**Product brief: electric slewing drive for single-axis solar trackers**

**Who needs it and why**
- Builders of solar trackers need one sealed unit between post and array. It carries the array, turns it and holds it still.
- It moves for a few seconds every few minutes by day, and returns at night.

**Volume**
- 5,000 a year.

**What it fits**
- Post: flat plate with M16 bolts from below on a 175 mm circle. There are 15 bolts, spaced as 16, with one place empty.
- Array: flat frame with 16 M16 bolts from above on a 270 mm circle.
- Distance between the two mounting faces: 104.5 ± 0.5 mm. Nothing may stand beyond either face.
- Clear central passage for cables: 145 mm diameter.
- Plan size: at most 700 × 480 mm, without the cable plug.

**Motion**
- Output torque of at least 700 N m.
- A quarter turn within 6 minutes.
- Free play at the output of at most 0.2 degrees.
- 24 V DC, at most 5 A while running.
- The tracker's controller must be able to count the movement.

**Storm loads, each acting alone, to be survived**
- 35 kN m trying to turn the output, held without power.
- 30 kN m of tilting moment.
- 300 kN along the turning axis, pressing down.
- 120 kN across it.

**Environment and service**
- Outdoors, from -40 to +60 °C, sealed to IP55.
- Greased once a year without dismantling.
- The motor can be changed on site while the array stays held.

**Mass**
- At most 55 kg, for the small site hoist.

# The design

**A storm sizes it, not the sun**

Driving the array takes 700 N m. Holding it in a storm takes 35 kN m, fifty times as much. So the motor can be small, but every piece between array and post is sized by wind.

Storm torque and tilt govern the bearing, and the 104.5 mm between the faces governs the layout. Bearing, reducer and both bolted joints must share that height.

**Holding without power**

A pinion on a toothed ring is the simple reducer. But with a ring of 153 mm pitch radius, the storm puts 35/0.153 = 229 kN on the teeth. A pinion of 40 mm radius would then pass 9 kN m back to the gearbox, which would need a large brake.

A worm can hold by friction. With one start and 61 teeth, its lead angle is 5.8 degrees in the throat and about 4.9 on average. At 20 degrees of pressure angle the throat locks from a friction of 0.095, and greased steel at rest has about 0.10 or more. Two starts would double the speed, but the worm would hold only above about 0.19.

Output speed is 3 rpm / 61 = 0.049 rpm, so a quarter turn takes 5.1 minutes. At a poor friction of 0.24, 700 N m needs 4.57 kN × 24.9 mm × tan 20° = 41 N m at the worm. A bought 24 V planetary gearmotor gives 100 N m at 3.6 A, and its Hall encoder gives the controller its pulses.

**Sharing 229 kN among teeth**

A straight worm would drive on one or two of these teeth. An hourglass worm follows the wheel's curve, so about six can share the storm load, or 38 kN each.

The wheel has plain helical teeth at 5 degrees, module 5. Teeth hollowed to wrap the worm would touch over more area, but the wheel could not then be lowered past a worm already in place. The wheel's teeth are thinned by 0.25 mm for running clearance. The worm's flanks fall away by 0.07 mm toward its ends, which keeps contact off the entry edges.

**Four layers in 104.5 mm**

The height is 21 mm of housing floor, 30 mm up to the ball plane, 28 mm from there to the wheel's top, and 25.5 mm of top plate. The worm's axis lies in the ball plane, 51 mm up. Its 98 mm barrel therefore clears the post's plane by 2 mm and stays below the array's.

The wheel is also the bearing's outer ring. One row of thirty 20 mm balls runs on a 222 mm circle, in pointed grooves that touch each ball at four points. It takes thrust, radial load and tilt. Two rows of this size with three lands of 8 mm need 64 mm, and only 58 mm is free. Smaller balls would fit, but two pairs of grooves would have to be ground in step.

Tilt loads the worst ball with 4 × 30/(0.222 × 30) = 18 kN upright, or 25.5 kN along the 45 degree contact. The axial and radial limits give about 14 kN each. Holding the storm's torque is worst. The teeth push the wheel sideways with 229 kN and away from the worm with 83 kN, together 244 kN. The worst ball then takes 5 × 244/30 = 41 kN, or 29 kN along each contact.

The array's bolt circle sets the wheel's section. Its M16 threads lie between raceway and tooth roots, with 5.9 mm of metal inside and 4.3 mm outside.

**Getting the balls in**

Nested rings with deep grooves leave no way in from above. A 24 mm radial hole through the inner ring takes balls and spacers, and a pinned plug closes it. It uses the post's empty bolt place, on the worm's side. The plug's groove is relieved by 0.2 mm, so balls cross it unloaded.

**Carrying the worm**

Thrust and side load get separate bearings. Each end has a roller thrust bearing, 40 × 78 × 22 mm and rated 385 kN static, and a needle bearing, 65 × 78 × 35 mm and rated 146 kN. The needles sit 174 mm apart. The worse one takes 42 kN of separating force and 33 kN from the offset thrust, together 75 kN.

The worm's root is 46 mm across. With six teeth sharing evenly, bending at mid-span gives about 280 MPa and thrust about 70, so 350 MPa before the notch, and a little more beside it. Quenched and tempered 42CrMo4 yields at 650 MPa or more.

Thrust leaves through a shim, a cap and four M14 screws, at 57 kN each. Preload and prying bring a screw near 100 kN by estimate. Class 12.9 has a proof load of 112 kN, class 10.9 only 95. The caps are 42CrMo4 too, since plain ductile iron yields at 370 MPa and the end cap sees an estimated 400. The drive cap is bored for the worm's nose and its seal, and at 27 mm thick it would see 650, with no margin left. It is 37 mm thick, or 44 with its spigot instead of 34, and sees about 650 × (34/44)² = 390.

The motor sits on its own adapter with two M10 screws. Removing it leaves the drive cap, and so the worm, in place.

**Making 5,000 a year**

- **Housing:** sand cast in ductile iron, because pan and barrel run into each other, and austempered to GJS-800-10. Its seats are finished after that, since the treatment makes it grow. A weldment would put joints beside the mesh window, where stress is highest. Casting asks for 1 degree of draft, fillets and a parting through the worm's axis.
- **Rings:** forged or rolled 42CrMo4, turned and drilled. The raceways are then induction hardened and ground. The wheel is hobbed, so its neck is turned below the tooth roots.
- **Worm:** turned from 42CrMo4 bar, thread milled, induction hardened, journals ground and flanks lapped.
- **Top plate and caps:** forged and turned, the plate in C45.
- **Adapter:** laser cut from S235 plate and milled.
- **Small pieces:** the plug is turned, spacers are moulded in PA6, ring seals in nitrile, and shims are stamped.

Balls, bearings, gearmotor, key, pin, shaft seal, O-rings, nipples and screws are bought.

**Keeping rain out and grease in**

Two lips on the outer seal lean up against the top plate's edge, and the seal's top slopes outward. An inner lip runs on the inner ring's face. O-rings close the fixed joints. Three nipples on the barrel feed the mesh and bearings. A fourth, on the housing's foot, feeds the raceway through the fixed inner ring, and a small O-ring keeps its grease out of the clamped joint between the two.

**Order of assembly**

1. Nest the rings, feed balls and spacers, fit the plug and its pin.
2. Press the needle bearings into the barrel and slide the worm through them.
3. Lower the slewing ring into mesh with a slight twist, while the worm floats endwise. Screw it on from below.
4. Fit thrust bearings, shims and caps. The shims centre the worm and leave 0 to 0.05 mm of end play.
5. Fit inner seal, top plate and outer seal.
6. Add gearmotor and adapter, then the nipples and grease.

**Check against the brief**

- **Interfaces, height and passage:** met. The stack is 104.5 mm, and ± 0.5 leaves 0.12 mm of error for each of its four turned or milled heights. The passage is 145 mm, and nothing stands beyond the faces.
- **Plan size:** met, 636 × 423 mm of 700 × 480.
- **Torque, speed and current:** met by calculation at 41 of the gearmotor's 100 N m, 5.1 of 6 minutes and 3.6 of 5 A. Cold grease is to be tested.
- **Counting the movement:** met by the Hall encoder.
- **Free play:** to be tested. Teeth and end play give 0.30/153 rad = 0.11 degrees. Play in the bearings can bring it close to 0.2, and wear will add to it, so the teeth must be thinned by less than 0.25 mm.
- **Holding 35 kN m:** to be tested. The worm's bearings have margin, and so does its root before the notch. The notch and the stress on the teeth themselves are yet to be calculated. The wheel's balls have little, at an estimated 4,060 MPa against 4,200 allowed. The caps see an estimated 400 MPa at most, against 650. Small corners of the mesh window would pass the 370 MPa of plain ductile iron. The post joint would also slip: 15 bolts × 110 kN × 0.15 × 0.0875 m holds 22 kN m by friction, and beyond that the bolts bear, at 27 kN each. It needs a friction above 0.24, as from a grit-coated shim, or dowels, for which the buyer must be asked. The array's joint, at 35.6 kN m, has too little to spare and needs the same. Round the window, barrel, worm and wheel leave little room for more metal, so the housing is of austempered ductile iron, which yields at 500 MPa or more. The corners have still to be worked out against this.
- **Locking:** missed. Under vibration, 0.095 against 0.10 is a thin margin, so the gearmotor must get a power-off brake. The friction has to be measured under vibration first, and brake, gearhead and key sized from it: at 0.05 the storm would turn the worm with 229 kN × 24.9 mm × tan 2.7° = 270 N m, and the gearhead is rated 100. This adds length and current, for which 64 mm and 1.4 A are free.
- **Tilt, axial and radial loads:** to be tested. Tilt gives an estimated 3,900 MPa at the balls against 4,200 allowed, and more beside the plug, so the plug should lie near the axis of the main tilt. How much more must be known before release.
- **IP55, -40 and +60 °C:** to be tested. Nitrile stiffens and this iron loses toughness in the cold, so the seals need a low-temperature grade and the housing an impact test at -40 °C. The gearmotor's maker has to confirm its rating at +60 °C.
- **Yearly greasing:** met. A raceway nipple on the wheel would lie on the array's bolt circle and need an opening in the frame, which the brief doesn't give. On the housing's foot, away from the worm, it is reached from the side, through the 21 mm between the post's plate and the pan.
- **Motor change:** two screws free the motor and leave the worm in place. The array is then held by the worm's friction alone, so this is to be tested with the locking. If it fails, the worm needs a lock of its own that stays when the motor goes. The service manual therefore has the array tied fast to the post or the ground, in calm weather, before the screws are loosened.
- **Mass:** missed. The estimate is 62 kg against 55. The gearmotor and its adapter are taken off for the hoist and go up apart, which leaves 57. An aluminium top plate would take off about 4 more. But the array's joint holds only 16 bolts × 110 kN × 0.15 × 0.135 m = 35.6 kN m by friction, and aluminium shrinks more than the bolts in the cold, so this joint has to be worked out first. Even then the whole unit would weigh 58 kg before the brake, so more metal must go, or the buyer must agree to two lifts.

**The array could still break loose**

The model that follows has no brake yet, and its top plate is still steel. Both hold up its release, and so do both bolted joints, the worm's notch, the teeth, the balls beside the plug and the corners of the mesh window until they are worked out.

design.py (build123d, millimetres) builds the pieces and their assembly, and ends with product, the parts list, where each made piece names the folder of its shop programs.

FILE: design.py
import math

from build123d import *


THREADS = {5: (0.8, 4.2), 6: (1, 5), 8: (1.25, 6.8), 10: (1.5, 8.5), 14: (2, 12), 16: (2, 14)}  # ISO 261: pitch, tap drill
CLEAR = {6: 6.6, 8: 9, 10: 11, 14: 15, 16: 18}
DRAFT = 1
EDGE, HOLE_BREAK = 1, 0.3  # chamfers of turned edges and of the holes in the output face

# Faces that mate: 15 x M16 on 175 for the post, 16 x M16 on 270 for the array
BORE, HEIGHT = 145, 104.5
BOLT, BOLTS, BOLT_DEPTH = 16, 16, 32
FIXED_PCD = 175
OUTPUT_PCD = 270
BOLT_STEP = 360 / BOLTS
SLEW = 10.5

# Slewing ring, a four-point ball bearing; the rings' heights count from the ball plane
AXIS_Z = 51  # ball plane and worm axis
RACE_D, RING_GAP = 222, 1
INNER_R, OUTER_R = (RACE_D - RING_GAP) / 2, (RACE_D + RING_GAP) / 2
INNER_LOW, INNER_HIGH = -30, 22
WHEEL_LOW, WHEEL_HIGH = -20, 28
PILOT_PLAY, PILOT_CHAMFER = 0.1, 2.8  # the inner ring centres in the housing's floor, and the top plate on the wheel's neck
NECK_R, NECK_H, TOOTH_CHAMFER = 146.5, 6, 7
BALL_D, BALLS, ARCH_R, BALL_PLAY = 20, 30, 10.4, 0.02
BALL_STEP = 360 / BALLS
ARCH_SHIFT = (ARCH_R - BALL_D / 2 - BALL_PLAY) / math.sqrt(2)
SPACER_D, SPACER_BORE, SPACER_L, SPACER_PLAY = 18.8, 12.6, 9, 0.15  # too wide across corners to tip in the raceway
GATE_FLAT = 0.7  # keeps the stub of the spacer's gate off the raceway
PLUG_D, PLUG_PLAY, PLUG_END, PLUG_RELIEF, PLUG_RING_AT = 24, 0.05, 110, 0.2, 4.5
PULLER, PULLER_DEPTH = 5, 5  # thread by which the plug is set and drawn
MOUTH_D, MOUTH_AT, MOUTH_SLOPE = 27, 71, 30  # lead-in of the loading hole
PIN_D, PIN_R = 10, 86
PIN_L, PIN_HOLE, PIN_EYE = 50, 9.97, 10.03  # tight in the ring, free in the plug
KEEPER, KEEPER_L, KEEPER_DEPTH, KEEPER_SINK = 8, 30, 22, (14.5, 10)  # the screws that keep ring and top plate on
RING_SCREW_PCD = 186

# Worm gear, 61 : 1: a single-start, right-handed hourglass worm on helical stub teeth
CENTRES = 178
MODULE, TEETH, PRESSURE, BACKLASH = 5, 61, 20, 0.25
HELIX = math.radians(5)
SHIFT, ADDENDUM, TIP_PLAY, CREST_PLAY, ROOT_ROUND = 0.1, 0.7, 1.25, 0.75, 2
CROWN, END_RELIEF = 0.03, 0.07  # the worm's flanks fall away toward crest and root, and toward both ends
PITCH = math.pi * MODULE / math.cos(HELIX)
PITCH_R = TEETH * PITCH / math.tau
TIP_R, ROOT_R = PITCH_R + ADDENDUM, PITCH_R - (1.25 - SHIFT) * MODULE
TOOTH_W = PITCH / 2 + 2 * SHIFT * MODULE * math.tan(math.radians(PRESSURE))
CREST_ARC = ROOT_R + CREST_PLAY  # the worm's crest, about the wheel's axis

# Housing
PAN_R, RIM_Z = 170, 101
PAN_IN_R, PAN_CORNER, PAN_CHAMFER = 155.5, 20, 8
FOOT_D, PAN_Z, FLOOR_Z = 222.5, 3, 29
SCOOP_R, SCOOP_Y, SCOOP_Z, SCOOP_SLOPE = 118, -40, 21, 20  # away from the worm the floor is thinned from below
TUNNEL_D, WINDOW = 70, (176, 42)  # the cored room of the worm, and its round-ended opening to the wheel
SEAT_Z = AXIS_Z + INNER_LOW
BARREL_R, FACE_X, BARREL_BLEND = 49, 135.5, 4
LUG_R, LUG_FLAT, LUG_SLOPE, LUG_X, LUG_ROUND, LUG_BLEND = 66, 46, 20, 97, 6, 12
NIPPLE_D, NIPPLE_PITCH, NIPPLE_DRILL, NIPPLE_DEPTH, NIPPLE_SPOT = 9.728, 0.907, 8.8, 10, 14  # ISO 7 Rp 1/8
NIPPLE_X, NIPPLE_SINK = 108, 1.6
NIPPLE_WELL, BEARING_WAY_SLOPE, BEARING_WAY_L = 15, 20, 24
NIPPLES = [(x, -CENTRES - r + NIPPLE_SINK, AXIS_Z) for x, r in ((-NIPPLE_X, LUG_R), (0, BARREL_R), (NIPPLE_X, LUG_R))]

# Top plate, ring seals and the raceway's grease way
PLATE_R, PLATE_T = 157, HEIGHT - AXIS_Z - WHEEL_HIGH
SKIRT_R, SKIRT_H, PILOT_H, TRACK_H = 154, NECK_H - 0.2, 3.5, 10  # under the seal's track the plate steps in and reaches over the wheel's neck
WAY_D, WAY_R, WAY_Z, WAY_SPARE = 4, 94, 11, 3  # the way runs in from the housing's foot, rises into the inner ring and leaves it square into the raceway
WAY_ANGLE = 3.5 * BOLT_STEP  # between two of the post's bolts, away from the worm
SEAL_R, SEAL_H = 165, 8.5
LIP_R = 100.5
LIP_PRESS, SEAT_PRESS, BARB, BARB_H, BARB_PLAY = 1, 0.5, 1, 3, 0.2
REBATE_R, REBATE_H = 117, 2.5

# Worm shaft and what lies along it, from the middle of the barrel
NEEDLE_BORE, NEEDLE_D, NEEDLE_W = 65, 78, 35  # needle roller bearing NK 65/35, static rating 146 kN
THRUST_BORE, THRUST_D, THRUST_T, THRUST_WASHER, THRUST_EYE = 40, 78, 22, 7.5, 42  # ISO 104 roller thrust bearing 89308, static rating 385 kN
NEEDLE_SEAT_D, BARREL_BORE = NEEDLE_D - 0.05, THRUST_D + 1
JOURNAL_D = NEEDLE_BORE - 0.03  # ISO 286 f6: the needles keep their play when the pressed ring closes
CAP_SPIGOT_L, SPIGOT_L, SPIGOT_PLAY, SHIM_T = 7, 5, 0.08, 0.5
SHIM_X = FACE_X - CAP_SPIGOT_L - SHIM_T
SHOULDER_X = SHIM_X - THRUST_T
NEEDLE_X = SHOULDER_X - 1.5 - NEEDLE_W
WORM_TURNS, CREST_R, JOURNAL_X = 7, 31.5, 62
STUB_D, STUB_X, NOSE_D, NOSE_X = THRUST_BORE - 0.02, 124, 35, 166
INPUT_D, KEY, KEY_L, KEYWAY_W, KEYWAY_R, KEYWAY_L = 20, 6, 32, 6.05, 12.8, 36  # DIN 6885 A
UNDERCUT_R, UNDERCUT_W = 13.2, 4.15  # the keyway's run-out
INPUT_DEPTH = KEYWAY_L + UNDERCUT_W
SHAFT_SEAL_D, SHAFT_SEAL_W = 47, 7  # DIN 3760 A

# O-rings: bore, cord
SEAT_RING, PLATE_RING, PLUG_RING = (217, 2), (round(2 * NECK_R), 2), (20, 2)
CAP_RING, ADAPTER_RING, MOTOR_RING = (BARREL_BORE, 2), (66, 2), (57, 1.5)
WAY_RING = (5, 1.5)

# Caps, adapter and gearmotor
END_CAP_T, DRIVE_CAP_T, ADAPTER_T, CAP_ROUND = 23.5, 37, 10, 2
CAP_DRAFT = 3  # the forged rims are slightly crowned
CAP_SCREW, CAP_SCREW_L, CAP_SCREW_DEPTH, CAP_SCREW_GRID, CAP_SINK_D, CAP_GRIP = 14, 35, 30, (98, 33), 22, 9
REGISTER_D, REGISTER_DEPTH, THROAT_D, SEAL_SEAT = ADAPTER_RING[0], SPIGOT_L + 0.5, 37, 22  # in the drive cap
ADAPTER_SCREW, ADAPTER_SCREW_L, ADAPTER_PCD, WASHER_T = 10, 30, 112, 2.5
ADAPTER_X = FACE_X + DRIVE_CAP_T
MOTOR_X = ADAPTER_X + ADAPTER_T
MOTOR_D, MOTOR_L, MOTOR_ROUND, SOCKET_FLANGE, SOCKET = 65, 263, 6, (24, 13), (17, 20)
MOTOR_SEAMS, SEAM_W = (115, 215), 0.4  # between gearhead, motor and encoder cover
MOTOR_BOSS, MOTOR_PCD, MOTOR_SCREW, MOTOR_SCREW_L, MOTOR_SCREW_DEPTH, MOTOR_SINK = (32, 4), 47, 6, 20, 13, (11, 6.5)
SHAFT_L, SHAFT_PLAY, KEY_AT, KEY_FLOOR = 54, 0.08, 35, 6.5

UP = (Align.CENTER, Align.CENTER, Align.MIN)
FIXED_HOLES = PolarLocations(FIXED_PCD / 2, BOLTS, -90).locations[1:]  # the plug takes the sixteenth place
OUTPUT_HOLES = PolarLocations(OUTPUT_PCD / 2, BOLTS).locations
RING_SCREWS = PolarLocations(RING_SCREW_PCD / 2, 4, 1.5 * BOLT_STEP).locations
PLATE_SCREWS = PolarLocations(OUTPUT_PCD / 2, 2, BOLT_STEP / 2).locations
FOOT_NIPPLE = Rot(Z=WAY_ANGLE) * Pos(SCOOP_R - NIPPLE_SINK, 0, WAY_Z) * Rot(Y=90)
RISER = Rot(Z=WAY_ANGLE) * Pos(WAY_R)
CAP_SCREWS = GridLocations(*CAP_SCREW_GRID, 2, 2).locations
ADAPTER_SCREWS = PolarLocations(ADAPTER_PCD / 2, 2).locations
MOTOR_SCREWS = PolarLocations(MOTOR_PCD / 2, 4, 45).locations
SOCKET_PINS = [Pos(), *PolarLocations(3.8, 6).locations]
FLIP = Rot(X=180)


def on_worm(x, way=1):
    """A place on the worm's axis whose z points toward the motor (1) or away from it (-1)."""
    return Plane((x, -CENTRES, AXIS_Z), x_dir=(0, 1, 0), z_dir=(way, 0, 0)).location


def half_section(*points):
    """The face that is revolved about z, through (radius, z) or (radius, z, corner radius)."""
    with BuildSketch(Plane.XZ) as half:
        with BuildLine():
            Polyline([p[:2] for p in points], close=True)
        make_face()
        for r, z, corner in (p for p in points if len(p) == 3):
            fillet(half.vertices().sort_by_distance((r, z, 0))[0], corner)
    return half.sketch


def tapped(d, depth, spare=3):
    """A blind thread, drilled some pitches deeper."""
    pitch, drill = THREADS[d]
    Hole(d / 2, depth)
    Hole(drill / 2, depth + spare * pitch)


def gland(ring, z):
    """Corners of the groove under a face at z that squeezes an O-ring by a fifth."""
    bore, cord = ring
    inner, outer, floor = bore / 2, bore / 2 + 1.4 * cord, z - 0.8 * cord
    return [(inner, z), (inner, floor), (outer, floor), (outer, z)]


def arch_apex(radius):
    return math.sqrt(radius**2 - ARCH_SHIFT**2) - ARCH_SHIFT


def raceway(relief=0):
    """Two pointed arches that touch the ball at 45 degrees."""
    r, apex = RACE_D / 2, arch_apex(ARCH_R + relief)
    apexes = [(r - apex, 0), (r, apex), (r + apex, 0), (r, -apex)]
    with BuildSketch(Plane.XZ) as race:
        with BuildLine():
            for k in range(4):
                RadiusArc(apexes[k - 1], apexes[k], ARCH_R + relief)
        make_face()
    return race.sketch


def lug_roofs():
    """The rhombus whose sides are the sloping faces of the lugs."""
    wide, high = LUG_FLAT / math.sin(math.radians(LUG_SLOPE)), LUG_FLAT / math.cos(math.radians(LUG_SLOPE))
    Polygon((wide, 0), (0, high), (-wide, 0), (0, -high))


def flange():
    """Outline of caps and adapter: the barrel with a lug on each side."""
    with BuildSketch() as outline:
        lug_roofs()
        Circle(LUG_R, mode=Mode.INTERSECT)
        fillet([v for v in outline.vertices() if abs(v.X * v.Y) > 1], LUG_ROUND)
        Circle(BARREL_R)
        fillet([v for v in outline.vertices() if math.hypot(v.X, v.Y) < BARREL_R + 1], LUG_BLEND)
    return outline.sketch


def housing_body(stock=0):
    """The outside of the casting, with stock on foot, rim and barrel ends."""
    lean, slope = math.tan(math.radians(DRAFT)), math.tan(math.radians(LUG_SLOPE))
    with BuildPart() as barrel:
        with BuildSketch():
            Polygon((LUG_X - LUG_R * slope, 0), (PAN_R, 0), (PAN_R, LUG_R), (LUG_X, LUG_R), align=None)
        revolve(axis=Axis.X)
        with BuildSketch(Plane.YZ):
            lug_roofs()
        extrude(amount=PAN_R, mode=Mode.INTERSECT)
        fillet([e for e in barrel.edges() if e.center().X < FACE_X and abs(e.center().Y) > 5 and math.hypot(e.center().Y, e.center().Z) > LUG_FLAT - 1], LUG_ROUND)
        with BuildSketch(Plane.YZ):
            Circle(BARREL_R)
        extrude(amount=PAN_R)
        fillet(barrel.edges(Select.NEW).filter_by_position(Axis.X, 1, PAN_R - 1), LUG_BLEND)
        mirror(about=Plane.YZ)
    with BuildPart() as scoop:
        revolve(Rot(Z=-90) * half_section((SCOOP_R, 0), (SCOOP_R + SCOOP_Z * lean, SCOOP_Z, BARREL_BLEND), (PAN_R + 1, SCOOP_Z, PAN_CORNER),
                                          (PAN_R + 1, AXIS_Z), (2 * PAN_R, AXIS_Z), (2 * PAN_R, 0)))
        split(bisect_by=Plane(Pos(0, SCOOP_Y, PAN_Z) * Rot(X=SCOOP_SLOPE)), keep=Keep.BOTTOM)
    with BuildPart() as body:
        revolve(Rot(Z=90) * half_section((0, -stock), (FOOT_D / 2 - stock * lean, -stock), (FOOT_D / 2 + PAN_Z * lean, PAN_Z, 2),
                                         (PAN_R - (AXIS_Z - PAN_Z) * lean, PAN_Z, PAN_CORNER), (PAN_R, AXIS_Z), (PAN_R - LUG_R * lean, AXIS_Z + LUG_R), (0, AXIS_Z + LUG_R)))
        with Locations((0, -CENTRES, AXIS_Z)):
            add(barrel.part)
        fillet(body.edges(Select.NEW), BARREL_BLEND)
        add(scoop.part, mode=Mode.SUBTRACT)
        split(bisect_by=Plane.XY.offset(RIM_Z + stock), keep=Keep.BOTTOM)
        with Locations(on_worm(FACE_X + stock), on_worm(-FACE_X - stock, -1)):
            for tilt in (DRAFT, -DRAFT) if stock else (0,):
                Cylinder(LUG_R + BARREL_BLEND, PAN_R, rotation=(tilt, 0, 0), align=UP, mode=Mode.SUBTRACT)
    return body.part


def worm_room(length):
    """The tunnel and the window, which are left as cast."""
    with BuildPart() as room:
        with Locations(on_worm(0)):
            Cylinder(TUNNEL_D / 2, length)
        with BuildSketch(Plane.XZ.offset(CENTRES)):
            with Locations((0, AXIS_Z)):
                SlotOverall(*WINDOW)
        extrude(amount=OUTER_R - CENTRES)
    return room.part


BARB_GROOVE = [(SEAL_R + r, RIM_Z - SEAL_H + z) for r, z in ((BARB + BARB_PLAY, 0), (BARB + BARB_PLAY, BARB_H + BARB_PLAY), (0, BARB_H + BARB_PLAY))]
PAN_ROOM = [(BORE / 2, SEAT_Z), (INNER_R - EDGE / 2, SEAT_Z), (INNER_R, SEAT_Z + EDGE / 2), (INNER_R, FLOOR_Z), (PAN_IN_R - PAN_CHAMFER, FLOOR_Z), (PAN_IN_R, FLOOR_Z + PAN_CHAMFER),
            (PAN_IN_R, RIM_Z - SEAL_H), *BARB_GROOVE, (SEAL_R, RIM_Z - EDGE / 2), (SEAL_R + EDGE / 4, RIM_Z), (BORE / 2, RIM_Z)]
BEARING_WAYS = [Pos(x, y + 0.6 * NIPPLE_DEPTH, z) * Rot(90, -math.copysign(BEARING_WAY_SLOPE, x)) for x, y, z in NIPPLES[::2]]  # grease enters at the thrust rollers and leaves through the needles


def make_housing():
    with BuildPart() as housing:
        add(housing_body())
        Hole(BORE / 2)
        revolve(half_section(*PAN_ROOM), mode=Mode.SUBTRACT)
        add(worm_room(2 * FACE_X), mode=Mode.SUBTRACT)
        with Locations(on_worm(FACE_X), on_worm(-FACE_X, -1)):
            radius, floor = gland(CAP_RING, 0)[2]
            CounterBoreHole(BARREL_BORE / 2, radius, -floor, FACE_X - NEEDLE_X - NEEDLE_W)
            Hole(NEEDLE_SEAT_D / 2, FACE_X - NEEDLE_X)
            with Locations(CAP_SCREWS):
                tapped(CAP_SCREW, CAP_SCREW_DEPTH)
        with Locations(FIXED_HOLES):
            Hole(CLEAR[BOLT] / 2)
        with Locations([at * FLIP for at in RING_SCREWS]):
            CounterBoreHole(CLEAR[KEEPER] / 2, KEEPER_SINK[0] / 2, KEEPER_SINK[1])
        with Locations(*[Pos(at) * Rot(X=90) for at in NIPPLES], FOOT_NIPPLE):
            Cylinder(NIPPLE_SPOT / 2, NIPPLE_DEPTH, align=UP, mode=Mode.SUBTRACT)
            CounterBoreHole(NIPPLE_DRILL / 2, NIPPLE_D / 2, NIPPLE_DEPTH, NIPPLE_WELL)
        with Locations(BEARING_WAYS):
            Cylinder(WAY_D / 2, BEARING_WAY_L, rotation=(180, 0, 0), align=UP, mode=Mode.SUBTRACT)
        with Locations(FOOT_NIPPLE):
            Hole(WAY_D / 2, SCOOP_R - NIPPLE_SINK - WAY_R)
        with Locations(Pos(Z=SEAT_Z) * RISER):
            radius, floor = gland(WAY_RING, 0)[2]
            CounterBoreHole(WAY_RING[0] / 2, radius, -floor, SEAT_Z - WAY_Z + WAY_SPARE)
    return housing.part


LAND_R = INNER_R - PILOT_PLAY / 2
INNER_SECTION = [(BORE / 2, INNER_LOW), (LAND_R - PILOT_CHAMFER, INNER_LOW), (LAND_R, INNER_LOW + PILOT_CHAMFER),  # the chamfer squeezes an O-ring into the seat's corner
                 (LAND_R, INNER_HIGH - EDGE), (LAND_R - EDGE, INNER_HIGH), (BORE / 2 + EDGE, INNER_HIGH), (BORE / 2, INNER_HIGH - EDGE)]


def make_inner_ring():
    with BuildPart() as ring:
        revolve(half_section(*INNER_SECTION))
        revolve(raceway(), mode=Mode.SUBTRACT)
        with Locations(Plane.XZ):
            Cylinder(PLUG_D / 2, OUTER_R, align=UP, mode=Mode.SUBTRACT)  # loading hole
        with BuildSketch(Plane.XZ.offset(MOUTH_AT)):
            Circle(MOUTH_D / 2)
        extrude(amount=MOUTH_D - PLUG_D, taper=MOUTH_SLOPE, mode=Mode.SUBTRACT)
        with Locations((0, -PIN_R)):
            Hole(PIN_HOLE / 2)
        with Locations([Pos(Z=INNER_LOW) * at for at in FIXED_HOLES]):
            tapped(BOLT, BOLT_DEPTH)
        with Locations([Pos(Z=INNER_LOW) * at for at in RING_SCREWS]):
            tapped(KEEPER, KEEPER_DEPTH)
        with Locations(Pos(Z=INNER_LOW) * RISER):
            Hole(WAY_RING[0] / 2, WAY_SPARE - INNER_LOW)
        with Locations(RISER * Pos(RACE_D / 2 - WAY_R) * Rot(Y=90)):
            Hole(WAY_D / 2, RACE_D / 2 - WAY_R)
    return ring.part


PLUG_GLAND = [(r, z + PLUG_RING_AT - 0.7 * PLUG_RING[1]) for z, r in gland((0, PLUG_RING[1]), PLUG_D / 2)]


def make_filling_plug():
    """Along z from the end that lies in the ring's bore; the other end is the raceway's soft spot, relieved so that balls pass it unloaded."""
    with BuildPart() as plug:
        Cylinder((PLUG_D - PLUG_PLAY) / 2, PLUG_END - BORE / 2, align=UP)
        revolve(Pos(Z=-BORE / 2) * Rot(X=90) * raceway(PLUG_RELIEF), Axis((0, 0, -BORE / 2), (0, 1, 0)), mode=Mode.SUBTRACT)
        with Locations(Pos(Z=PIN_R - BORE / 2) * Rot(X=90)):
            Hole(PIN_EYE / 2)
        revolve(half_section(*PLUG_GLAND), mode=Mode.SUBTRACT)
        tapped(PULLER, PULLER_DEPTH, 1.5)
    return plug.part


def half_tooth(r):
    """Half the angle that a tooth of the wheel takes at this radius, without backlash."""
    pressure = math.atan(math.tan(math.radians(PRESSURE)) / math.cos(HELIX))
    roll = math.acos(PITCH_R * math.cos(pressure) / r)
    return TOOTH_W / 2 / PITCH_R + math.tan(pressure) - pressure - math.tan(roll) + roll


def on_circle(r, angle):
    return r * math.cos(angle), r * math.sin(angle)


FLANK_RADII = [ROOT_R + (TIP_R + TIP_PLAY - ROOT_R) * k / 6 for k in range(7)]


def tooth_gap():
    flank = [on_circle(r, (PITCH + BACKLASH) / 2 / PITCH_R - half_tooth(r)) for r in FLANK_RADII]
    other = [(x, -y) for x, y in flank]
    with BuildSketch() as section:
        with BuildLine():
            Spline(flank)
            Line(flank[-1], other[-1])
            Spline(other)
            ThreePointArc(other[0], (ROOT_R, 0), flank[0])
        make_face()
    with BuildPart() as gap:
        loft([Pos(Z=z) * Rot(Z=math.degrees(z * math.tan(HELIX) / PITCH_R)) * section.sketch for z in (WHEEL_LOW - 1, 0, WHEEL_HIGH + 1)])
    return gap.part


WHEEL_BORE = [(OUTER_R, WHEEL_LOW), (OUTER_R, WHEEL_HIGH - REBATE_H), (REBATE_R, WHEEL_HIGH - REBATE_H), (REBATE_R, WHEEL_HIGH)]
WHEEL_OUTSIDE = [(NECK_R - EDGE / 2, WHEEL_HIGH), (NECK_R, WHEEL_HIGH - EDGE / 2), (NECK_R, WHEEL_HIGH - NECK_H), (TIP_R, WHEEL_HIGH - NECK_H),
                 (TIP_R, WHEEL_LOW + TOOTH_CHAMFER), (TIP_R - TOOTH_CHAMFER, WHEEL_LOW)]


def make_worm_wheel():
    with BuildPart() as wheel:
        revolve(half_section(*WHEEL_BORE, *WHEEL_OUTSIDE))
        revolve(raceway(), mode=Mode.SUBTRACT)
        with Locations((0, 0, WHEEL_HIGH)):
            with Locations(OUTPUT_HOLES):
                tapped(BOLT, BOLT_DEPTH)
            with Locations(PLATE_SCREWS):
                tapped(KEEPER, KEEPER_DEPTH)
        gap = tooth_gap()
        with PolarLocations(0, TEETH):
            add(gap, mode=Mode.SUBTRACT)
    return wheel.part


WAIST_X = math.sqrt(CREST_ARC**2 - (CENTRES - CREST_R) ** 2)
JOURNAL = [(CREST_R, JOURNAL_X), (JOURNAL_D / 2, JOURNAL_X + 4), (JOURNAL_D / 2, SHOULDER_X - 2), ((JOURNAL_D - EDGE) / 2, SHOULDER_X)]
STUB = [(STUB_D / 2, SHOULDER_X), (STUB_D / 2, STUB_X - EDGE), ((STUB_D - EDGE) / 2, STUB_X)]
NOSE = [(NOSE_D / 2, STUB_X), (NOSE_D / 2, NOSE_X - 4), (NOSE_D / 2 - 1.5, NOSE_X)]


def mirrored(points):
    return [(r, -z, *corner) for r, z, *corner in points]


def worm_flank(r, turn, side):
    """The point of the groove at radius r from the wheel's axis: as far out as the helical tooth comes while the worm turns past it, and then relieved."""
    angle = turn / TEETH + side * half_tooth(r)
    out, along = min(CENTRES - r * math.cos(angle), CREST_R), r * math.sin(angle)

    def reach(swing):
        across = r * math.cos(angle) + out * (1 - math.cos(swing))
        middle = (turn + swing) / TEETH - out * math.sin(swing) * math.tan(HELIX) / PITCH_R
        return half_tooth(math.hypot(across, along)) - side * (math.atan2(along, across) - middle)

    relief = CROWN * ((2 * r - TIP_R - CREST_ARC) / (TIP_R - CREST_ARC)) ** 2 + END_RELIEF * (turn / math.pi / WORM_TURNS) ** 2
    return on_circle(r, angle + side * (max(reach(math.radians(swing)) for swing in range(-30, 31)) + relief / r))


def worm_groove(turn):
    """The groove's section through the worm's axis, about the wheel's axis."""
    left, right = [[worm_flank(r, turn, side) for r in FLANK_RADII[::3]] for side in (1, -1)]
    with BuildSketch() as groove:
        with BuildLine():
            ThreePointArc(left)
            root = RadiusArc(left[-1], right[-1], FLANK_RADII[-1])
            ThreePointArc(right[::-1])
            Line(right[0], left[0])
        make_face()
        fillet(groove.vertices().sort_by_distance(root @ 0.5)[:2], ROOT_ROUND)
    return groove.sketch


def make_worm():
    """The wheel lies on +x; two or three teeth drive, and six share a storm's load"""
    wheel = Plane((CENTRES, 0, 0), x_dir=(-1, 0, 0), z_dir=(0, 1, 0)).location
    turns = [[Rot(Z=angle) * wheel * worm_groove(math.radians(angle)) for angle in range(start, start + 361, 15)] for start in range(-180 * WORM_TURNS, 180 * WORM_TURNS, 360)]
    end = JOURNAL + STUB
    with BuildPart() as worm:
        with BuildSketch(Plane.YZ):
            with BuildLine():
                Polyline((CREST_R, WAIST_X), *end, *NOSE, (0, NOSE_X), (0, -STUB_X), *mirrored(end[::-1]), (CREST_R, -WAIST_X))
                RadiusArc((CREST_R, -WAIST_X), (CREST_R, WAIST_X), CREST_ARC)
            make_face()
        revolve()
        for sections in turns:
            loft(sections, mode=Mode.SUBTRACT)
        with Locations((0, 0, NOSE_X)):
            CounterSinkHole(INPUT_D / 2, INPUT_D / 2 + EDGE, INPUT_DEPTH, 60)
            Box(KEYWAY_R, KEYWAY_W, KEYWAY_L, align=(Align.MIN, Align.CENTER, Align.MAX), mode=Mode.SUBTRACT)
        with Locations((0, 0, NOSE_X - INPUT_DEPTH)):
            Cylinder(UNDERCUT_R, UNDERCUT_W, align=UP, mode=Mode.SUBTRACT)
    return worm.part


def make_spacer():
    """A ring that is cupped for a ball at each end, with draft from its middle."""
    half, lean = SPACER_L / 2, SPACER_L / 2 * math.tan(math.radians(DRAFT))
    inner, outer = SPACER_BORE / 2, SPACER_D / 2
    with BuildPart() as spacer:
        revolve(half_section((inner, 0), (inner + lean, -half), (outer - lean, -half), (outer, 0), (outer - lean, half), (inner + lean, half)))
        with Locations([(0, 0, way * RACE_D / 2 * math.sin(math.radians(BALL_STEP / 2))) for way in (1, -1)]):
            Sphere(BALL_D / 2 + SPACER_PLAY, mode=Mode.SUBTRACT)
        for tilt in (DRAFT, -DRAFT):
            split(bisect_by=Plane(Pos(Y=outer - GATE_FLAT) * Rot(X=90 + tilt)))
    return spacer.part


PLATE_OUTSIDE = [(SKIRT_R, -SKIRT_H), (SKIRT_R, PLATE_T - TRACK_H), (PLATE_R, PLATE_T - TRACK_H), (PLATE_R, PLATE_T - EDGE / 2), (PLATE_R - EDGE / 2, PLATE_T)]
PLATE_INSIDE = [(RACE_D / 2, 0), (RACE_D / 2, PLATE_T - EDGE / 2), (RACE_D / 2 + EDGE / 2, PLATE_T)]
PLATE_RECESS = [(NECK_R + r, z) for r, z in (  # it centres on the neck and slides over the O-ring that keeps rain in the bolt holes from the teeth
    (PILOT_PLAY / 2, 0), (PILOT_PLAY / 2, -PILOT_H), (0.8 * PLATE_RING[1], -PILOT_H), (0.8 * PLATE_RING[1], EDGE / 2 - SKIRT_H), (PLATE_RING[1], -SKIRT_H))]


def make_top_plate():
    with BuildPart() as plate:
        revolve(half_section(*PLATE_OUTSIDE, *PLATE_INSIDE[::-1], *PLATE_RECESS))
        with Locations((0, 0, PLATE_T)):
            with Locations(OUTPUT_HOLES):
                CounterSinkHole(CLEAR[BOLT] / 2, CLEAR[BOLT] / 2 + HOLE_BREAK, counter_sink_angle=90)
            with Locations(PLATE_SCREWS):
                CounterSinkHole(KEEPER_SINK[0] / 2, KEEPER_SINK[0] / 2 + HOLE_BREAK, KEEPER_SINK[1], 90)
                Hole(CLEAR[KEEPER] / 2)
    return plate.part


# Seal sections, as moulded: the upper face from the lip outward, then the lower face from the lip outward
SEAL_W = SEAL_R - PLATE_R
OUTER_SEAL = [[(PLATE_R + r, z) for r, z in side] for side in (
    [(-0.7 * LIP_PRESS, SEAL_H + 1.3), (-0.5 * LIP_PRESS, SEAL_H + 1.9), (SEAL_W + SEAT_PRESS, SEAL_H), (SEAL_W + SEAT_PRESS, BARB_H), (SEAL_W + BARB, BARB_H)],
    [(4.5, 6.5), (5.5, 6.2), (5.5, 3.6), (4.5, 3.4), (-0.5 * LIP_PRESS, 5.8), (-0.7 * LIP_PRESS, 5.2), (5, 0), (7.7, 0), (SEAL_W + BARB, BARB_H - 1)])]
INNER_SEAL = [[(LIP_R, -LIP_PRESS), (LIP_R + 0.1, 1.2), (RACE_D / 2 - 1, WHEEL_HIGH - INNER_HIGH + SEAT_PRESS), (REBATE_R, WHEEL_HIGH - INNER_HIGH + SEAT_PRESS)],
              [(LIP_R + 1, -LIP_PRESS), (RACE_D / 2 - 1, WHEEL_HIGH - INNER_HIGH - REBATE_H), (REBATE_R - 1, WHEEL_HIGH - INNER_HIGH - REBATE_H)]]


def make_outer_seal():
    """Its barb snaps into the rim. Two lips lean up against the top plate's edge, with grease between them: rain runs off outward, and spent grease gets out."""
    with BuildPart() as seal:
        revolve(half_section(*OUTER_SEAL[0], *OUTER_SEAL[1][::-1]))
    return seal.part


def make_inner_seal():
    """The top plate clamps its foot in the wheel's rebate; its lip runs on the inner ring's face."""
    with BuildPart() as seal:
        revolve(half_section(*INNER_SEAL[0], *INNER_SEAL[1][::-1]))
    return seal.part


def spigot(bore, length):
    """Outline of a spigot under z = 0 that centres in this bore."""
    r = (bore - SPIGOT_PLAY) / 2
    return [(r - EDGE / 2, -length), (r, EDGE / 2 - length), (r, 0)]


def cap_flange(thickness, stock=0):
    """The flange on z = 0, with draft from its middle."""
    with BuildPart() as cap:
        extrude(Pos(Z=thickness / 2) * flange(), thickness / 2 + stock, both=True, taper=CAP_DRAFT)
    return cap.part


def cap_features(thickness):
    """What both caps share: the spigot that backs the thrust bearing, and sunk holes."""
    revolve(half_section((0, -CAP_SPIGOT_L), *spigot(BARREL_BORE, CAP_SPIGOT_L), (0, 0)))
    with Locations([Pos(Z=thickness) * at for at in CAP_SCREWS]):
        CounterBoreHole(CLEAR[CAP_SCREW] / 2, CAP_SINK_D / 2, thickness - CAP_GRIP)


def end_cap_flange():
    with BuildPart() as cap:
        add(cap_flange(END_CAP_T))
        fillet(cap.faces().sort_by(Axis.Z)[-1].edges(), CAP_ROUND)
    return cap.part


def make_end_cap():
    with BuildPart() as cap:
        add(end_cap_flange())
        cap_features(END_CAP_T)
    return cap.part


DRIVE_CAP_BORE = [*gland(ADAPTER_RING, DRIVE_CAP_T)[:0:-1], (REGISTER_D / 2, DRIVE_CAP_T - REGISTER_DEPTH),
                  ((SHAFT_SEAL_D + EDGE) / 2, DRIVE_CAP_T - REGISTER_DEPTH), (SHAFT_SEAL_D / 2, DRIVE_CAP_T - REGISTER_DEPTH - EDGE),
                  (SHAFT_SEAL_D / 2, SEAL_SEAT), (THROAT_D / 2, SEAL_SEAT), (THROAT_D / 2, -CAP_SPIGOT_L)]


def make_drive_cap():
    with BuildPart() as cap:
        add(cap_flange(DRIVE_CAP_T))
        cap_features(DRIVE_CAP_T)
        revolve(half_section((0, DRIVE_CAP_T), *DRIVE_CAP_BORE, (0, -CAP_SPIGOT_L)), mode=Mode.SUBTRACT)
        with Locations(ADAPTER_SCREWS):
            Hole(ADAPTER_SCREW / 2)
    return cap.part


def make_motor_adapter():
    with BuildPart() as adapter:
        extrude(flange(), ADAPTER_T)
        revolve(half_section((0, -SPIGOT_L), *spigot(REGISTER_D, SPIGOT_L), (0, 0)))
        Hole(MOTOR_BOSS[0] / 2)
        revolve(half_section(*gland(MOTOR_RING, ADAPTER_T)), mode=Mode.SUBTRACT)
        with Locations(ADAPTER_SCREWS):
            Hole(CLEAR[ADAPTER_SCREW] / 2)
        with Locations([Pos(Z=-SPIGOT_L) * at * FLIP for at in MOTOR_SCREWS]):
            CounterBoreHole(CLEAR[MOTOR_SCREW] / 2, MOTOR_SINK[0] / 2, MOTOR_SINK[1])
    return adapter.part


def make_shim():
    with BuildPart() as shim:
        Cylinder(THRUST_D / 2, SHIM_T, align=UP)
        Hole(THRUST_EYE / 2)
    return shim.part


# Bought parts
def make_gearmotor():
    """Flange on z = 0, seven-pin socket at the rear: two motor leads, four for the Hall sensor, and earth."""
    with BuildPart() as motor:
        with Locations((0, 0, -MOTOR_L)):
            Cylinder(MOTOR_D / 2, MOTOR_L, align=UP)
        fillet(motor.edges().sort_by(Axis.Z)[0], MOTOR_ROUND)
        with Locations([(0, 0, -at) for at in MOTOR_SEAMS]):
            Torus(MOTOR_D / 2, SEAM_W / 2, mode=Mode.SUBTRACT)
        Cylinder((MOTOR_BOSS[0] - SPIGOT_PLAY) / 2, MOTOR_BOSS[1], align=UP)
        Hole(INPUT_D / 2 + 0.05, MOTOR_SCREW_DEPTH)
        with Locations(MOTOR_SCREWS):
            Hole(MOTOR_SCREW / 2, MOTOR_SCREW_DEPTH)
        with Locations(Pos(Z=-MOTOR_L) * FLIP):
            for d, length in (SOCKET_FLANGE, SOCKET):
                Cylinder(d / 2, length, align=UP)
                chamfer(motor.edges().sort_by(Axis.Z)[0], EDGE)
            with Locations((0, 0, SOCKET_FLANGE[1])):
                Cylinder(SOCKET[0] / 2 - 2, SOCKET[1], align=UP, mode=Mode.SUBTRACT)
                with Locations(SOCKET_PINS):
                    Cylinder(0.5, 6, align=UP)
    return motor.part


def make_gearmotor_shaft():
    with BuildPart() as shaft:
        with Locations((0, 0, -MOTOR_SCREW_DEPTH)):
            Cylinder((INPUT_D - SHAFT_PLAY) / 2, MOTOR_SCREW_DEPTH + SHAFT_L, align=UP)
        chamfer(shaft.edges().sort_by(Axis.Z)[-1], EDGE)
        with BuildSketch(Plane.YZ.offset(KEY_FLOOR)):
            with Locations((0, KEY_AT)):
                SlotOverall(KEY_L, KEY, rotation=90)
        extrude(amount=KEY, mode=Mode.SUBTRACT)
    return shaft.part


def make_key():
    with BuildPart() as key:
        with BuildSketch():
            SlotOverall(KEY_L, KEY)
        extrude(amount=KEY)
    return key.part


def make_needle_ring():
    with BuildPart() as ring:
        revolve(half_section((34, 0), (NEEDLE_D / 2, 0, 1), (NEEDLE_D / 2, NEEDLE_W, 1), (34, NEEDLE_W), (34, NEEDLE_W - 3), (35.5, NEEDLE_W - 3), (35.5, 3), (34, 3)))
    return ring.part


def make_needles():
    with BuildPart() as needles:
        revolve(half_section((NEEDLE_BORE / 2, 3.1), (35.48, 3.1), (35.48, NEEDLE_W - 3.1), (NEEDLE_BORE / 2, NEEDLE_W - 3.1)))
    return needles.part


def make_thrust_washer():
    with BuildPart() as washer:
        Cylinder(THRUST_D / 2, THRUST_WASHER, align=UP)
        Hole(THRUST_EYE / 2)
    return washer.part


def make_thrust_rollers():
    near, far = THRUST_WASHER + 0.02, THRUST_T - THRUST_WASHER
    with BuildPart() as rollers:
        revolve(half_section((THRUST_BORE / 2, near), (38, near), (38, far), (THRUST_D / 2, far), (THRUST_D / 2, THRUST_T, 1), (THRUST_BORE / 2, THRUST_T, 1)))
    return rollers.part


def make_shaft_seal():
    lip, seat = NOSE_D / 2, SHAFT_SEAL_D / 2
    with BuildPart() as seal:
        revolve(half_section((lip + 1.5, 0), (seat, 0), (seat, SHAFT_SEAL_W), (seat - 2, SHAFT_SEAL_W), (seat - 2, 2), (lip + 2.5, 2), (lip + 2.5, 6.5), (lip + 1.5, 6.5), (lip - 0.3, 5)))
    return seal.part


def make_spring_washer():
    with BuildPart() as washer:
        Cylinder(8, WASHER_T, align=UP)
        Hole(5.1)
        with Locations(Pos(8) * Rot(X=30)):
            Box(8, 0.4, 10, mode=Mode.SUBTRACT)
    return washer.part


def make_o_ring(bore, cord):
    with BuildPart() as ring:
        Torus((bore + cord) / 2, cord / 2)
    return ring.part


def make_ball():
    with BuildPart() as ball:
        Sphere(BALL_D / 2)
    return ball.part


def make_plug_pin():
    with BuildPart() as pin:
        Cylinder(PIN_D / 2, PIN_L, align=UP)
        chamfer(pin.edges().filter_by(GeomType.CIRCLE), EDGE)
    return pin.part


def make_screw(d, length):
    """ISO 4762."""
    head, key = {6: (10, 5), 8: (13, 6), 10: (16, 8), 14: (21, 12)}[d]
    with BuildPart() as screw:
        revolve(half_section((0, -length), (d / 2 - 0.6, -length), (d / 2, 0.6 - length), (d / 2, 0), (head / 2, 0), (head / 2, 0.9 * d), (head / 2 - 0.1 * d, d), (0, d)))
        with BuildSketch(Plane.XY.offset(d)):
            RegularPolygon(key / 2, 6, major_radius=False)
        extrude(amount=-0.55 * d, mode=Mode.SUBTRACT)
    return screw.part


def make_grease_nipple():
    """DIN 71412 A."""
    with BuildPart() as nipple:
        with BuildSketch():
            RegularPolygon(5.5, 6, major_radius=False, rotation=30)
        extrude(amount=3)
        Hole(1.25)
        revolve(half_section((1.25, -5.5), (NIPPLE_D / 2, -5.5), (NIPPLE_D / 2, 0), (3, 3), (2.45, 4.4), (2.45, 5.8), (3.25, 6.8), (3.25, 7.9), (1.6, 10.5), (0, 10.5), (0, 9), (1.25, 9)))
    return nipple.part

if __name__ == "__main__":
    race = Pos(Z=AXIS_Z)
    wheel = race * Rot(Z=SLEW)
    plate = wheel * Pos(Z=WHEEL_HIGH)
    mesh = Rot(Z=180 - TEETH * (SLEW + 90))  # turns the worm's thread into a gap of the wheel
    shaft = on_worm(MOTOR_X) * mesh * FLIP
    ball_angles = [k * BALL_STEP for k in range(BALLS)]  # from the loading hole
    spacer_angles = [angle + BALL_STEP / 2 for angle in ball_angles]
    ends = [on_worm(0, -1), on_worm(0)]
    ball, spacer, nipple, keeper = make_ball(), make_spacer(), make_grease_nipple(), make_screw(KEEPER, KEEPER_L)
    assembly = Compound(children=[
        Location() * make_housing(),  # Housing-1
        Pos(Z=SEAT_Z + 0.4 * SEAT_RING[1]) * make_o_ring(*SEAT_RING),  # Seat O-ring-1
        Pos(Z=SEAT_Z - 0.4 * WAY_RING[1]) * RISER * make_o_ring(*WAY_RING),  # Way O-ring-1
        race * make_inner_ring(),  # Inner ring-1
        race * Pos(Y=-BORE / 2) * Rot(X=90) * make_filling_plug(),  # Filling plug-1
        race * Pos(Y=-BORE / 2 - PLUG_RING_AT) * Rot(X=90) * make_o_ring(*PLUG_RING),  # Plug O-ring-1
        race * Pos(0, -PIN_R, INNER_HIGH - PIN_L) * make_plug_pin(),  # Plug pin-1
        *[Pos(Z=KEEPER_SINK[1]) * at * FLIP * keeper for at in RING_SCREWS],  # Ring screw
        *[race * Rot(Z=angle) * Pos(Y=-RACE_D / 2) * ball for angle in ball_angles],  # Ball
        *[race * Rot(Z=angle) * Pos(Y=-RACE_D / 2 * math.cos(math.radians(BALL_STEP / 2))) * Rot(Y=90) * spacer for angle in spacer_angles],  # Spacer
        wheel * make_worm_wheel(),  # Worm wheel-1
        wheel * Pos(Z=INNER_HIGH) * make_inner_seal(),  # Inner seal-1
        plate * Pos(Z=-(NECK_H + PILOT_H) / 2) * make_o_ring(*PLATE_RING),  # Plate O-ring-1
        plate * make_top_plate(),  # Top plate-1
        *[plate * Pos(Z=PLATE_T - KEEPER_SINK[1]) * at * keeper for at in PLATE_SCREWS],  # Plate screw
        Pos(Z=RIM_Z - SEAL_H) * make_outer_seal(),  # Outer seal-1
        *[Pos(at) * Rot(X=90) * nipple for at in NIPPLES],  # Grease nipple
        FOOT_NIPPLE * nipple,  # Grease nipple-4
        on_worm(0) * mesh * make_worm(),  # Worm-1
        *[end * Pos(Z=NEEDLE_X) * make_needle_ring() for end in ends],  # Needle ring
        *[end * Pos(Z=NEEDLE_X) * make_needles() for end in ends],  # Needles
        *[end * Pos(Z=SHIM_X) * FLIP * make_thrust_rollers() for end in ends],  # Thrust rollers
        *[end * Pos(Z=SHIM_X) * FLIP * make_thrust_washer() for end in ends],  # Thrust washer
        *[end * Pos(Z=SHIM_X) * make_shim() for end in ends],  # Shim
        *[end * Pos(Z=FACE_X - 0.4 * CAP_RING[1]) * make_o_ring(*CAP_RING) for end in ends],  # Cap O-ring
        on_worm(-FACE_X, -1) * make_end_cap(),  # End cap-1
        on_worm(FACE_X) * make_drive_cap(),  # Drive cap-1
        *[end * Pos(Z=FACE_X + CAP_GRIP) * at * make_screw(CAP_SCREW, CAP_SCREW_L) for end in ends for at in CAP_SCREWS],  # Cap screw
        on_worm(FACE_X + SEAL_SEAT + SHAFT_SEAL_W, -1) * make_shaft_seal(),  # Shaft seal-1
        on_worm(ADAPTER_X - 0.4 * ADAPTER_RING[1]) * make_o_ring(*ADAPTER_RING),  # Adapter O-ring-1
        on_worm(ADAPTER_X) * make_motor_adapter(),  # Motor adapter-1
        *[on_worm(MOTOR_X) * at * make_spring_washer() for at in ADAPTER_SCREWS],  # Spring washer
        *[on_worm(MOTOR_X + WASHER_T) * at * make_screw(ADAPTER_SCREW, ADAPTER_SCREW_L) for at in ADAPTER_SCREWS],  # Adapter screw
        on_worm(MOTOR_X - 0.4 * MOTOR_RING[1]) * make_o_ring(*MOTOR_RING),  # Motor O-ring-1
        on_worm(MOTOR_X, -1) * make_gearmotor(),  # Gearmotor-1
        *[on_worm(ADAPTER_X - SPIGOT_L + MOTOR_SINK[1], -1) * at * make_screw(MOTOR_SCREW, MOTOR_SCREW_L) for at in MOTOR_SCREWS],  # Motor screw
        shaft * make_gearmotor_shaft(),  # Gearmotor shaft-1
        shaft * Pos(KEY_FLOOR, 0, KEY_AT) * Rot(Y=90) * make_key(),  # Key-1
    ])

    def copies(name, last, first=1):
        return [f"{name}-{k}" for k in range(first, last + 1)]

    def put(names, way, travel):
        return {"put": names, "from": way, "travel": travel}

    def threads(d, places, depth):
        return [{"male": False, "d": d, "pitch": THREADS[d][0], "from": at.position, "to": (at * Pos(Z=-depth)).position} for at in places]

    def feed(name, angle):
        """In through the loading hole, then the short way round."""
        if angle:
            return put([name], BACK, 70) | {"turn": {"at": [0, 0, AXIS_Z], "axis": ABOVE, "angle": -math.remainder(angle, 360)}}
        return put([name], BACK, 70) | {"aside": {"Spacer-1": [BALL_D / 4, 0.5, 0], f"Spacer-{BALLS}": [-BALL_D / 4, 0.5, 0]}}

    ABOVE, BELOW, RIGHT, LEFT, BACK, FRONT = [0, 0, 1], [0, 0, -1], [1, 0, 0], [-1, 0, 0], [0, 1, 0], [0, -1, 0]
    train = dict(zip(copies("Ball", BALLS) + copies("Spacer", BALLS), ball_angles + spacer_angles))
    GREY = "#959fa2 paint"
    BEARING = {"material": "bearing steel 100Cr6", "finish": "ground steel"}
    NEEDLE = BEARING | {"bought": f"needle roller bearing NK 65/35, {NEEDLE_BORE} x {NEEDLE_D} x {NEEDLE_W}"}
    THRUST = BEARING | {"bought": f"cylindrical roller thrust bearing 89308, {THRUST_BORE} x {THRUST_D} x {THRUST_T}"}
    MOTOR = "planetary gear motor 65 mm, 24 V, 86 W, 3 rpm, 100 N m, IP65, with Hall encoder and 7-pin socket"
    product = {
        "name": "Enclosed worm slewing drive, 9 inch, with 24 V gearmotor",
        "yearly": 5000,
        "part_of": "solar tracker",
        "pieces": {
            "Housing": {"folder": "housing", "material": "ductile iron GJS-800-10", "finish": GREY},  # austempered
            "Inner ring": {"folder": "inner_ring", "material": "alloy steel 42CrMo4", "finish": GREY},
            "Worm wheel": {"folder": "worm_wheel", "material": "alloy steel 42CrMo4", "finish": "blackened steel"},
            "Worm": {"folder": "worm", "material": "alloy steel 42CrMo4", "finish": "steel"},
            "Filling plug": {"folder": "filling_plug", "material": "alloy steel 42CrMo4", "finish": GREY},
            "Spacer": {"folder": "spacer", "material": "PA6", "finish": "#eee8c8 plastic"},
            "Top plate": {"folder": "top_plate", "material": "steel C45", "finish": GREY},
            "Outer seal": {"folder": "outer_seal", "material": "rubber NBR", "finish": "black rubber"},
            "Inner seal": {"folder": "inner_seal", "material": "rubber NBR", "finish": "black rubber"},
            "End cap": {"folder": "end_cap", "material": "alloy steel 42CrMo4", "finish": GREY},
            "Drive cap": {"folder": "drive_cap", "material": "alloy steel 42CrMo4", "finish": GREY},
            "Motor adapter": {"folder": "motor_adapter", "material": "mild steel S235", "finish": "black paint"},
            "Shim": {"folder": "shim", "material": "steel DC01", "finish": "steel"},  # a pack, picked to centre the throat and leave 0 to 0.05 of end play
            "Gearmotor": {"bought": MOTOR, "material": "steel", "finish": "black paint", "grams": 3800, "threads": threads(MOTOR_SCREW, MOTOR_SCREWS, MOTOR_SCREW_DEPTH)},
            "Gearmotor shaft": {"bought": MOTOR, "material": "steel C45", "finish": "steel", "grams": 160},
            "Key": {"bought": f"parallel key DIN6885 A {KEY} x {KEY} x {KEY_L}, steel C45", "material": "steel C45", "finish": "bright steel", "grams": 9},
            "Needle ring": NEEDLE | {"grams": 215},
            "Needles": NEEDLE | {"grams": 95},
            "Thrust washer": THRUST | {"grams": 200},
            "Thrust rollers": THRUST | {"grams": 285},
            "Shaft seal": {"bought": f"rotary shaft seal {NOSE_D} x {SHAFT_SEAL_D} x {SHAFT_SEAL_W}, type A, nbr", "material": "rubber", "finish": "black rubber", "grams": 13},
            "Grease nipple": {"bought": "grease nipple R1/8, DIN 71412 A, straight", "material": "zinc steel", "finish": "zinc steel", "grams": 6,
                              "threads": [{"male": True, "d": NIPPLE_D, "pitch": NIPPLE_PITCH, "from": [0, 0, -5.5], "to": [0, 0, 0]}]},
            "Spring washer": {"bought": "spring lock washer M10, DIN 7980, square section, 10.2 x 16 x 2.5", "material": "zinc steel", "finish": "zinc steel", "grams": 2},
            "Ball": {"bought": f"BALL {BALL_D}"},
            "Plug pin": {"bought": f"ISO2338 {PIN_D}x{PIN_L}", "finish": GREY},
            # Screws are class 10.9, the cap screws 12.9 in zinc flake; all without a spring washer are set with thread locker
            "Ring screw": {"bought": f"ISO4762 M{KEEPER}x{KEEPER_L}", "finish": "blackened steel"},
            "Plate screw": {"bought": f"ISO4762 M{KEEPER}x{KEEPER_L}", "finish": "blackened steel"},
            "Cap screw": {"bought": f"ISO4762 M{CAP_SCREW}x{CAP_SCREW_L} 12.9 zinc flake", "finish": "zinc steel"},
            "Adapter screw": {"bought": f"ISO4762 M{ADAPTER_SCREW}x{ADAPTER_SCREW_L}", "finish": "zinc steel"},
            "Motor screw": {"bought": f"ISO4762 M{MOTOR_SCREW}x{MOTOR_SCREW_L}"},
            **{f"{name} O-ring": {"bought": "ORING {}x{}".format(*ring)} for name, ring in (
                ("Seat", SEAT_RING), ("Way", WAY_RING), ("Plate", PLATE_RING), ("Plug", PLUG_RING), ("Cap", CAP_RING), ("Adapter", ADAPTER_RING), ("Motor", MOTOR_RING))},
        },
        "tolerances": {"Inner ring": {"features": [{"at": [0, -PIN_R, z], "size": [0, 0.025]} for z in (INNER_LOW + PIN_D / 2, INNER_HIGH - PIN_D / 2)]}},  # the plug pin is tight on both sides of the plug
        "bodies": {
            "housing": ["Housing-1"],
            "worm": ["Worm-1", "Key-1", "Gearmotor shaft-1", *copies("Needles", 2), *copies("Thrust rollers", 2)],
            "output": ["Worm wheel-1", "Top plate-1", "Plate O-ring-1", "Inner seal-1", *copies("Plate screw", 2)],
        },
        "joins": [["Plug pin-1", "Inner ring-1", "press"], ["Outer seal-1", "Housing-1", "snap"],
                  ["Shaft seal-1", "Drive cap-1", "press"], *[[ring, "Housing-1", "press"] for ring in copies("Needle ring", 2)]],
        "joints": [{"name": "worm", "type": "hinge", "on": "housing", "moves": "worm", "at": [0, -CENTRES, AXIS_Z], "axis": RIGHT},
                   {"name": "slew", "type": "hinge", "on": "housing", "moves": "output", "at": [0, 0, AXIS_Z], "axis": ABOVE}],
        "couples": [{"follows": "slew", "drive": "worm", "ratio": -1 / TEETH, "between": ["Worm wheel-1", "Worm-1"]}],
        "order": [
            {"group": "plug", "steps": [{"put": ["Filling plug-1"]}, put(["Plug O-ring-1"], BACK, 10)]},
            {"group": "slewing ring", "steps": [
                {"put": ["Inner ring-1"]}, put(["Worm wheel-1"], ABOVE, 60),
                *[feed(name, train[name]) for name in sorted(train, key=lambda name: abs(train[name] - 180))],
                put(["@plug"], BACK, 50), put(["Plug pin-1"], ABOVE, 60)]},
            {"put": ["Housing-1"]}, put(["Needle ring-1", "Needles-1"], LEFT, 70), put(["Needle ring-2", "Needles-2"], RIGHT, 70), put(["Worm-1"], RIGHT, 270),
            put(["Seat O-ring-1", "Way O-ring-1"], ABOVE, 90), put(["@slewing ring"], ABOVE, 90) | {"lead": math.tau * PITCH_R / math.tan(HELIX), "at": [0, 0, AXIS_Z]},  # the worm still floats endwise
            put(copies("Ring screw", 4), BELOW, 45),
            {"group": "end cap", "steps": [{"put": ["End cap-1"]}, put(["Cap O-ring-1"], RIGHT, 10)]},
            put(["Thrust rollers-1", "Thrust washer-1"], LEFT, 35), put(["Shim-1"], LEFT, 20), put(["@end cap"], LEFT, 20), put(copies("Cap screw", 4), LEFT, 55),
            {"group": "drive cap", "steps": [{"put": ["Drive cap-1"]}, put(["Shaft seal-1"], RIGHT, 25), put(["Cap O-ring-2"], LEFT, 10)]},
            put(["Thrust rollers-2", "Thrust washer-2"], RIGHT, 65), put(["Shim-2"], RIGHT, 50), put(["@drive cap"], RIGHT, 50), put(copies("Cap screw", 8, 5), RIGHT, 65),
            put(["Inner seal-1", "Plate O-ring-1"], ABOVE, 40), put(["Top plate-1"], ABOVE, 40), put(copies("Plate screw", 2), ABOVE, 45),
            put(["Outer seal-1"], ABOVE, 20),
            {"group": "motor", "steps": [
                {"put": ["Gearmotor-1", "Gearmotor shaft-1"]}, put(["Key-1"], Plane(shaft).x_dir, 10), put(["Motor O-ring-1"], LEFT, 60),
                put(["Motor adapter-1"], LEFT, 60), put(copies("Motor screw", 4), LEFT, 60)]},
            put(["Adapter O-ring-1"], RIGHT, 10), put(["@motor"], RIGHT, 50), put(copies("Spring washer", 2), RIGHT, 10), put(copies("Adapter screw", 2), RIGHT, 35),
            put(copies("Grease nipple", 3), FRONT, 15), put(["Grease nipple-4"], Plane(FOOT_NIPPLE).z_dir, 15)],  # then mesh, bearings and raceway are greased
        "show": [{"move": {"worm": 90 * TEETH}, "seconds": 4, "steady": True}, {"move": {"worm": 0}, "seconds": 2.5}],
        "stands": False,
        "mounted": ["Housing-1"],  # the post's bolts pass through it into the inner ring
        "spec": {
            "size": [None, None, HEIGHT], "grams": 62000, "volts": 24, "amps": 3.6, "watts": 86, "ip": 55,
            "mates": [["Worm wheel-1", f"PCD {OUTPUT_PCD}"], ["Worm wheel-1", f"M{BOLT}"], ["Top plate-1", f"PCD {OUTPUT_PCD}"],
                      ["Inner ring-1", f"PCD {FIXED_PCD}"], ["Inner ring-1", f"M{BOLT}"], ["Housing-1", f"PCD {FIXED_PCD}"]],
            "swap": {"pull": RIGHT, "grip": "Gearmotor-1", "release": "two adapter screws", "live": False, "tools": True},
            "work": [{"drive": "worm", "by": "motor", "out": "slew", "travel": 360 / TEETH, "newtons": 805000, "rated": 100000}],  # travel for one turn of the worm
            "loads": [{"joint": "worm", "newton_metres": 100}, {"joint": "slew", "newton_metres": 38700},
                      {"on": "Top plate-1", "newtons": 338000, "way": BELOW}, {"on": "Worm wheel-1", "newtons": 135000, "way": RIGHT},
                      {"on": "Worm wheel-1", "newtons": 33900, "way": RIGHT, "at": [0, 0, AXIS_Z + 1000]}],
        },
    }
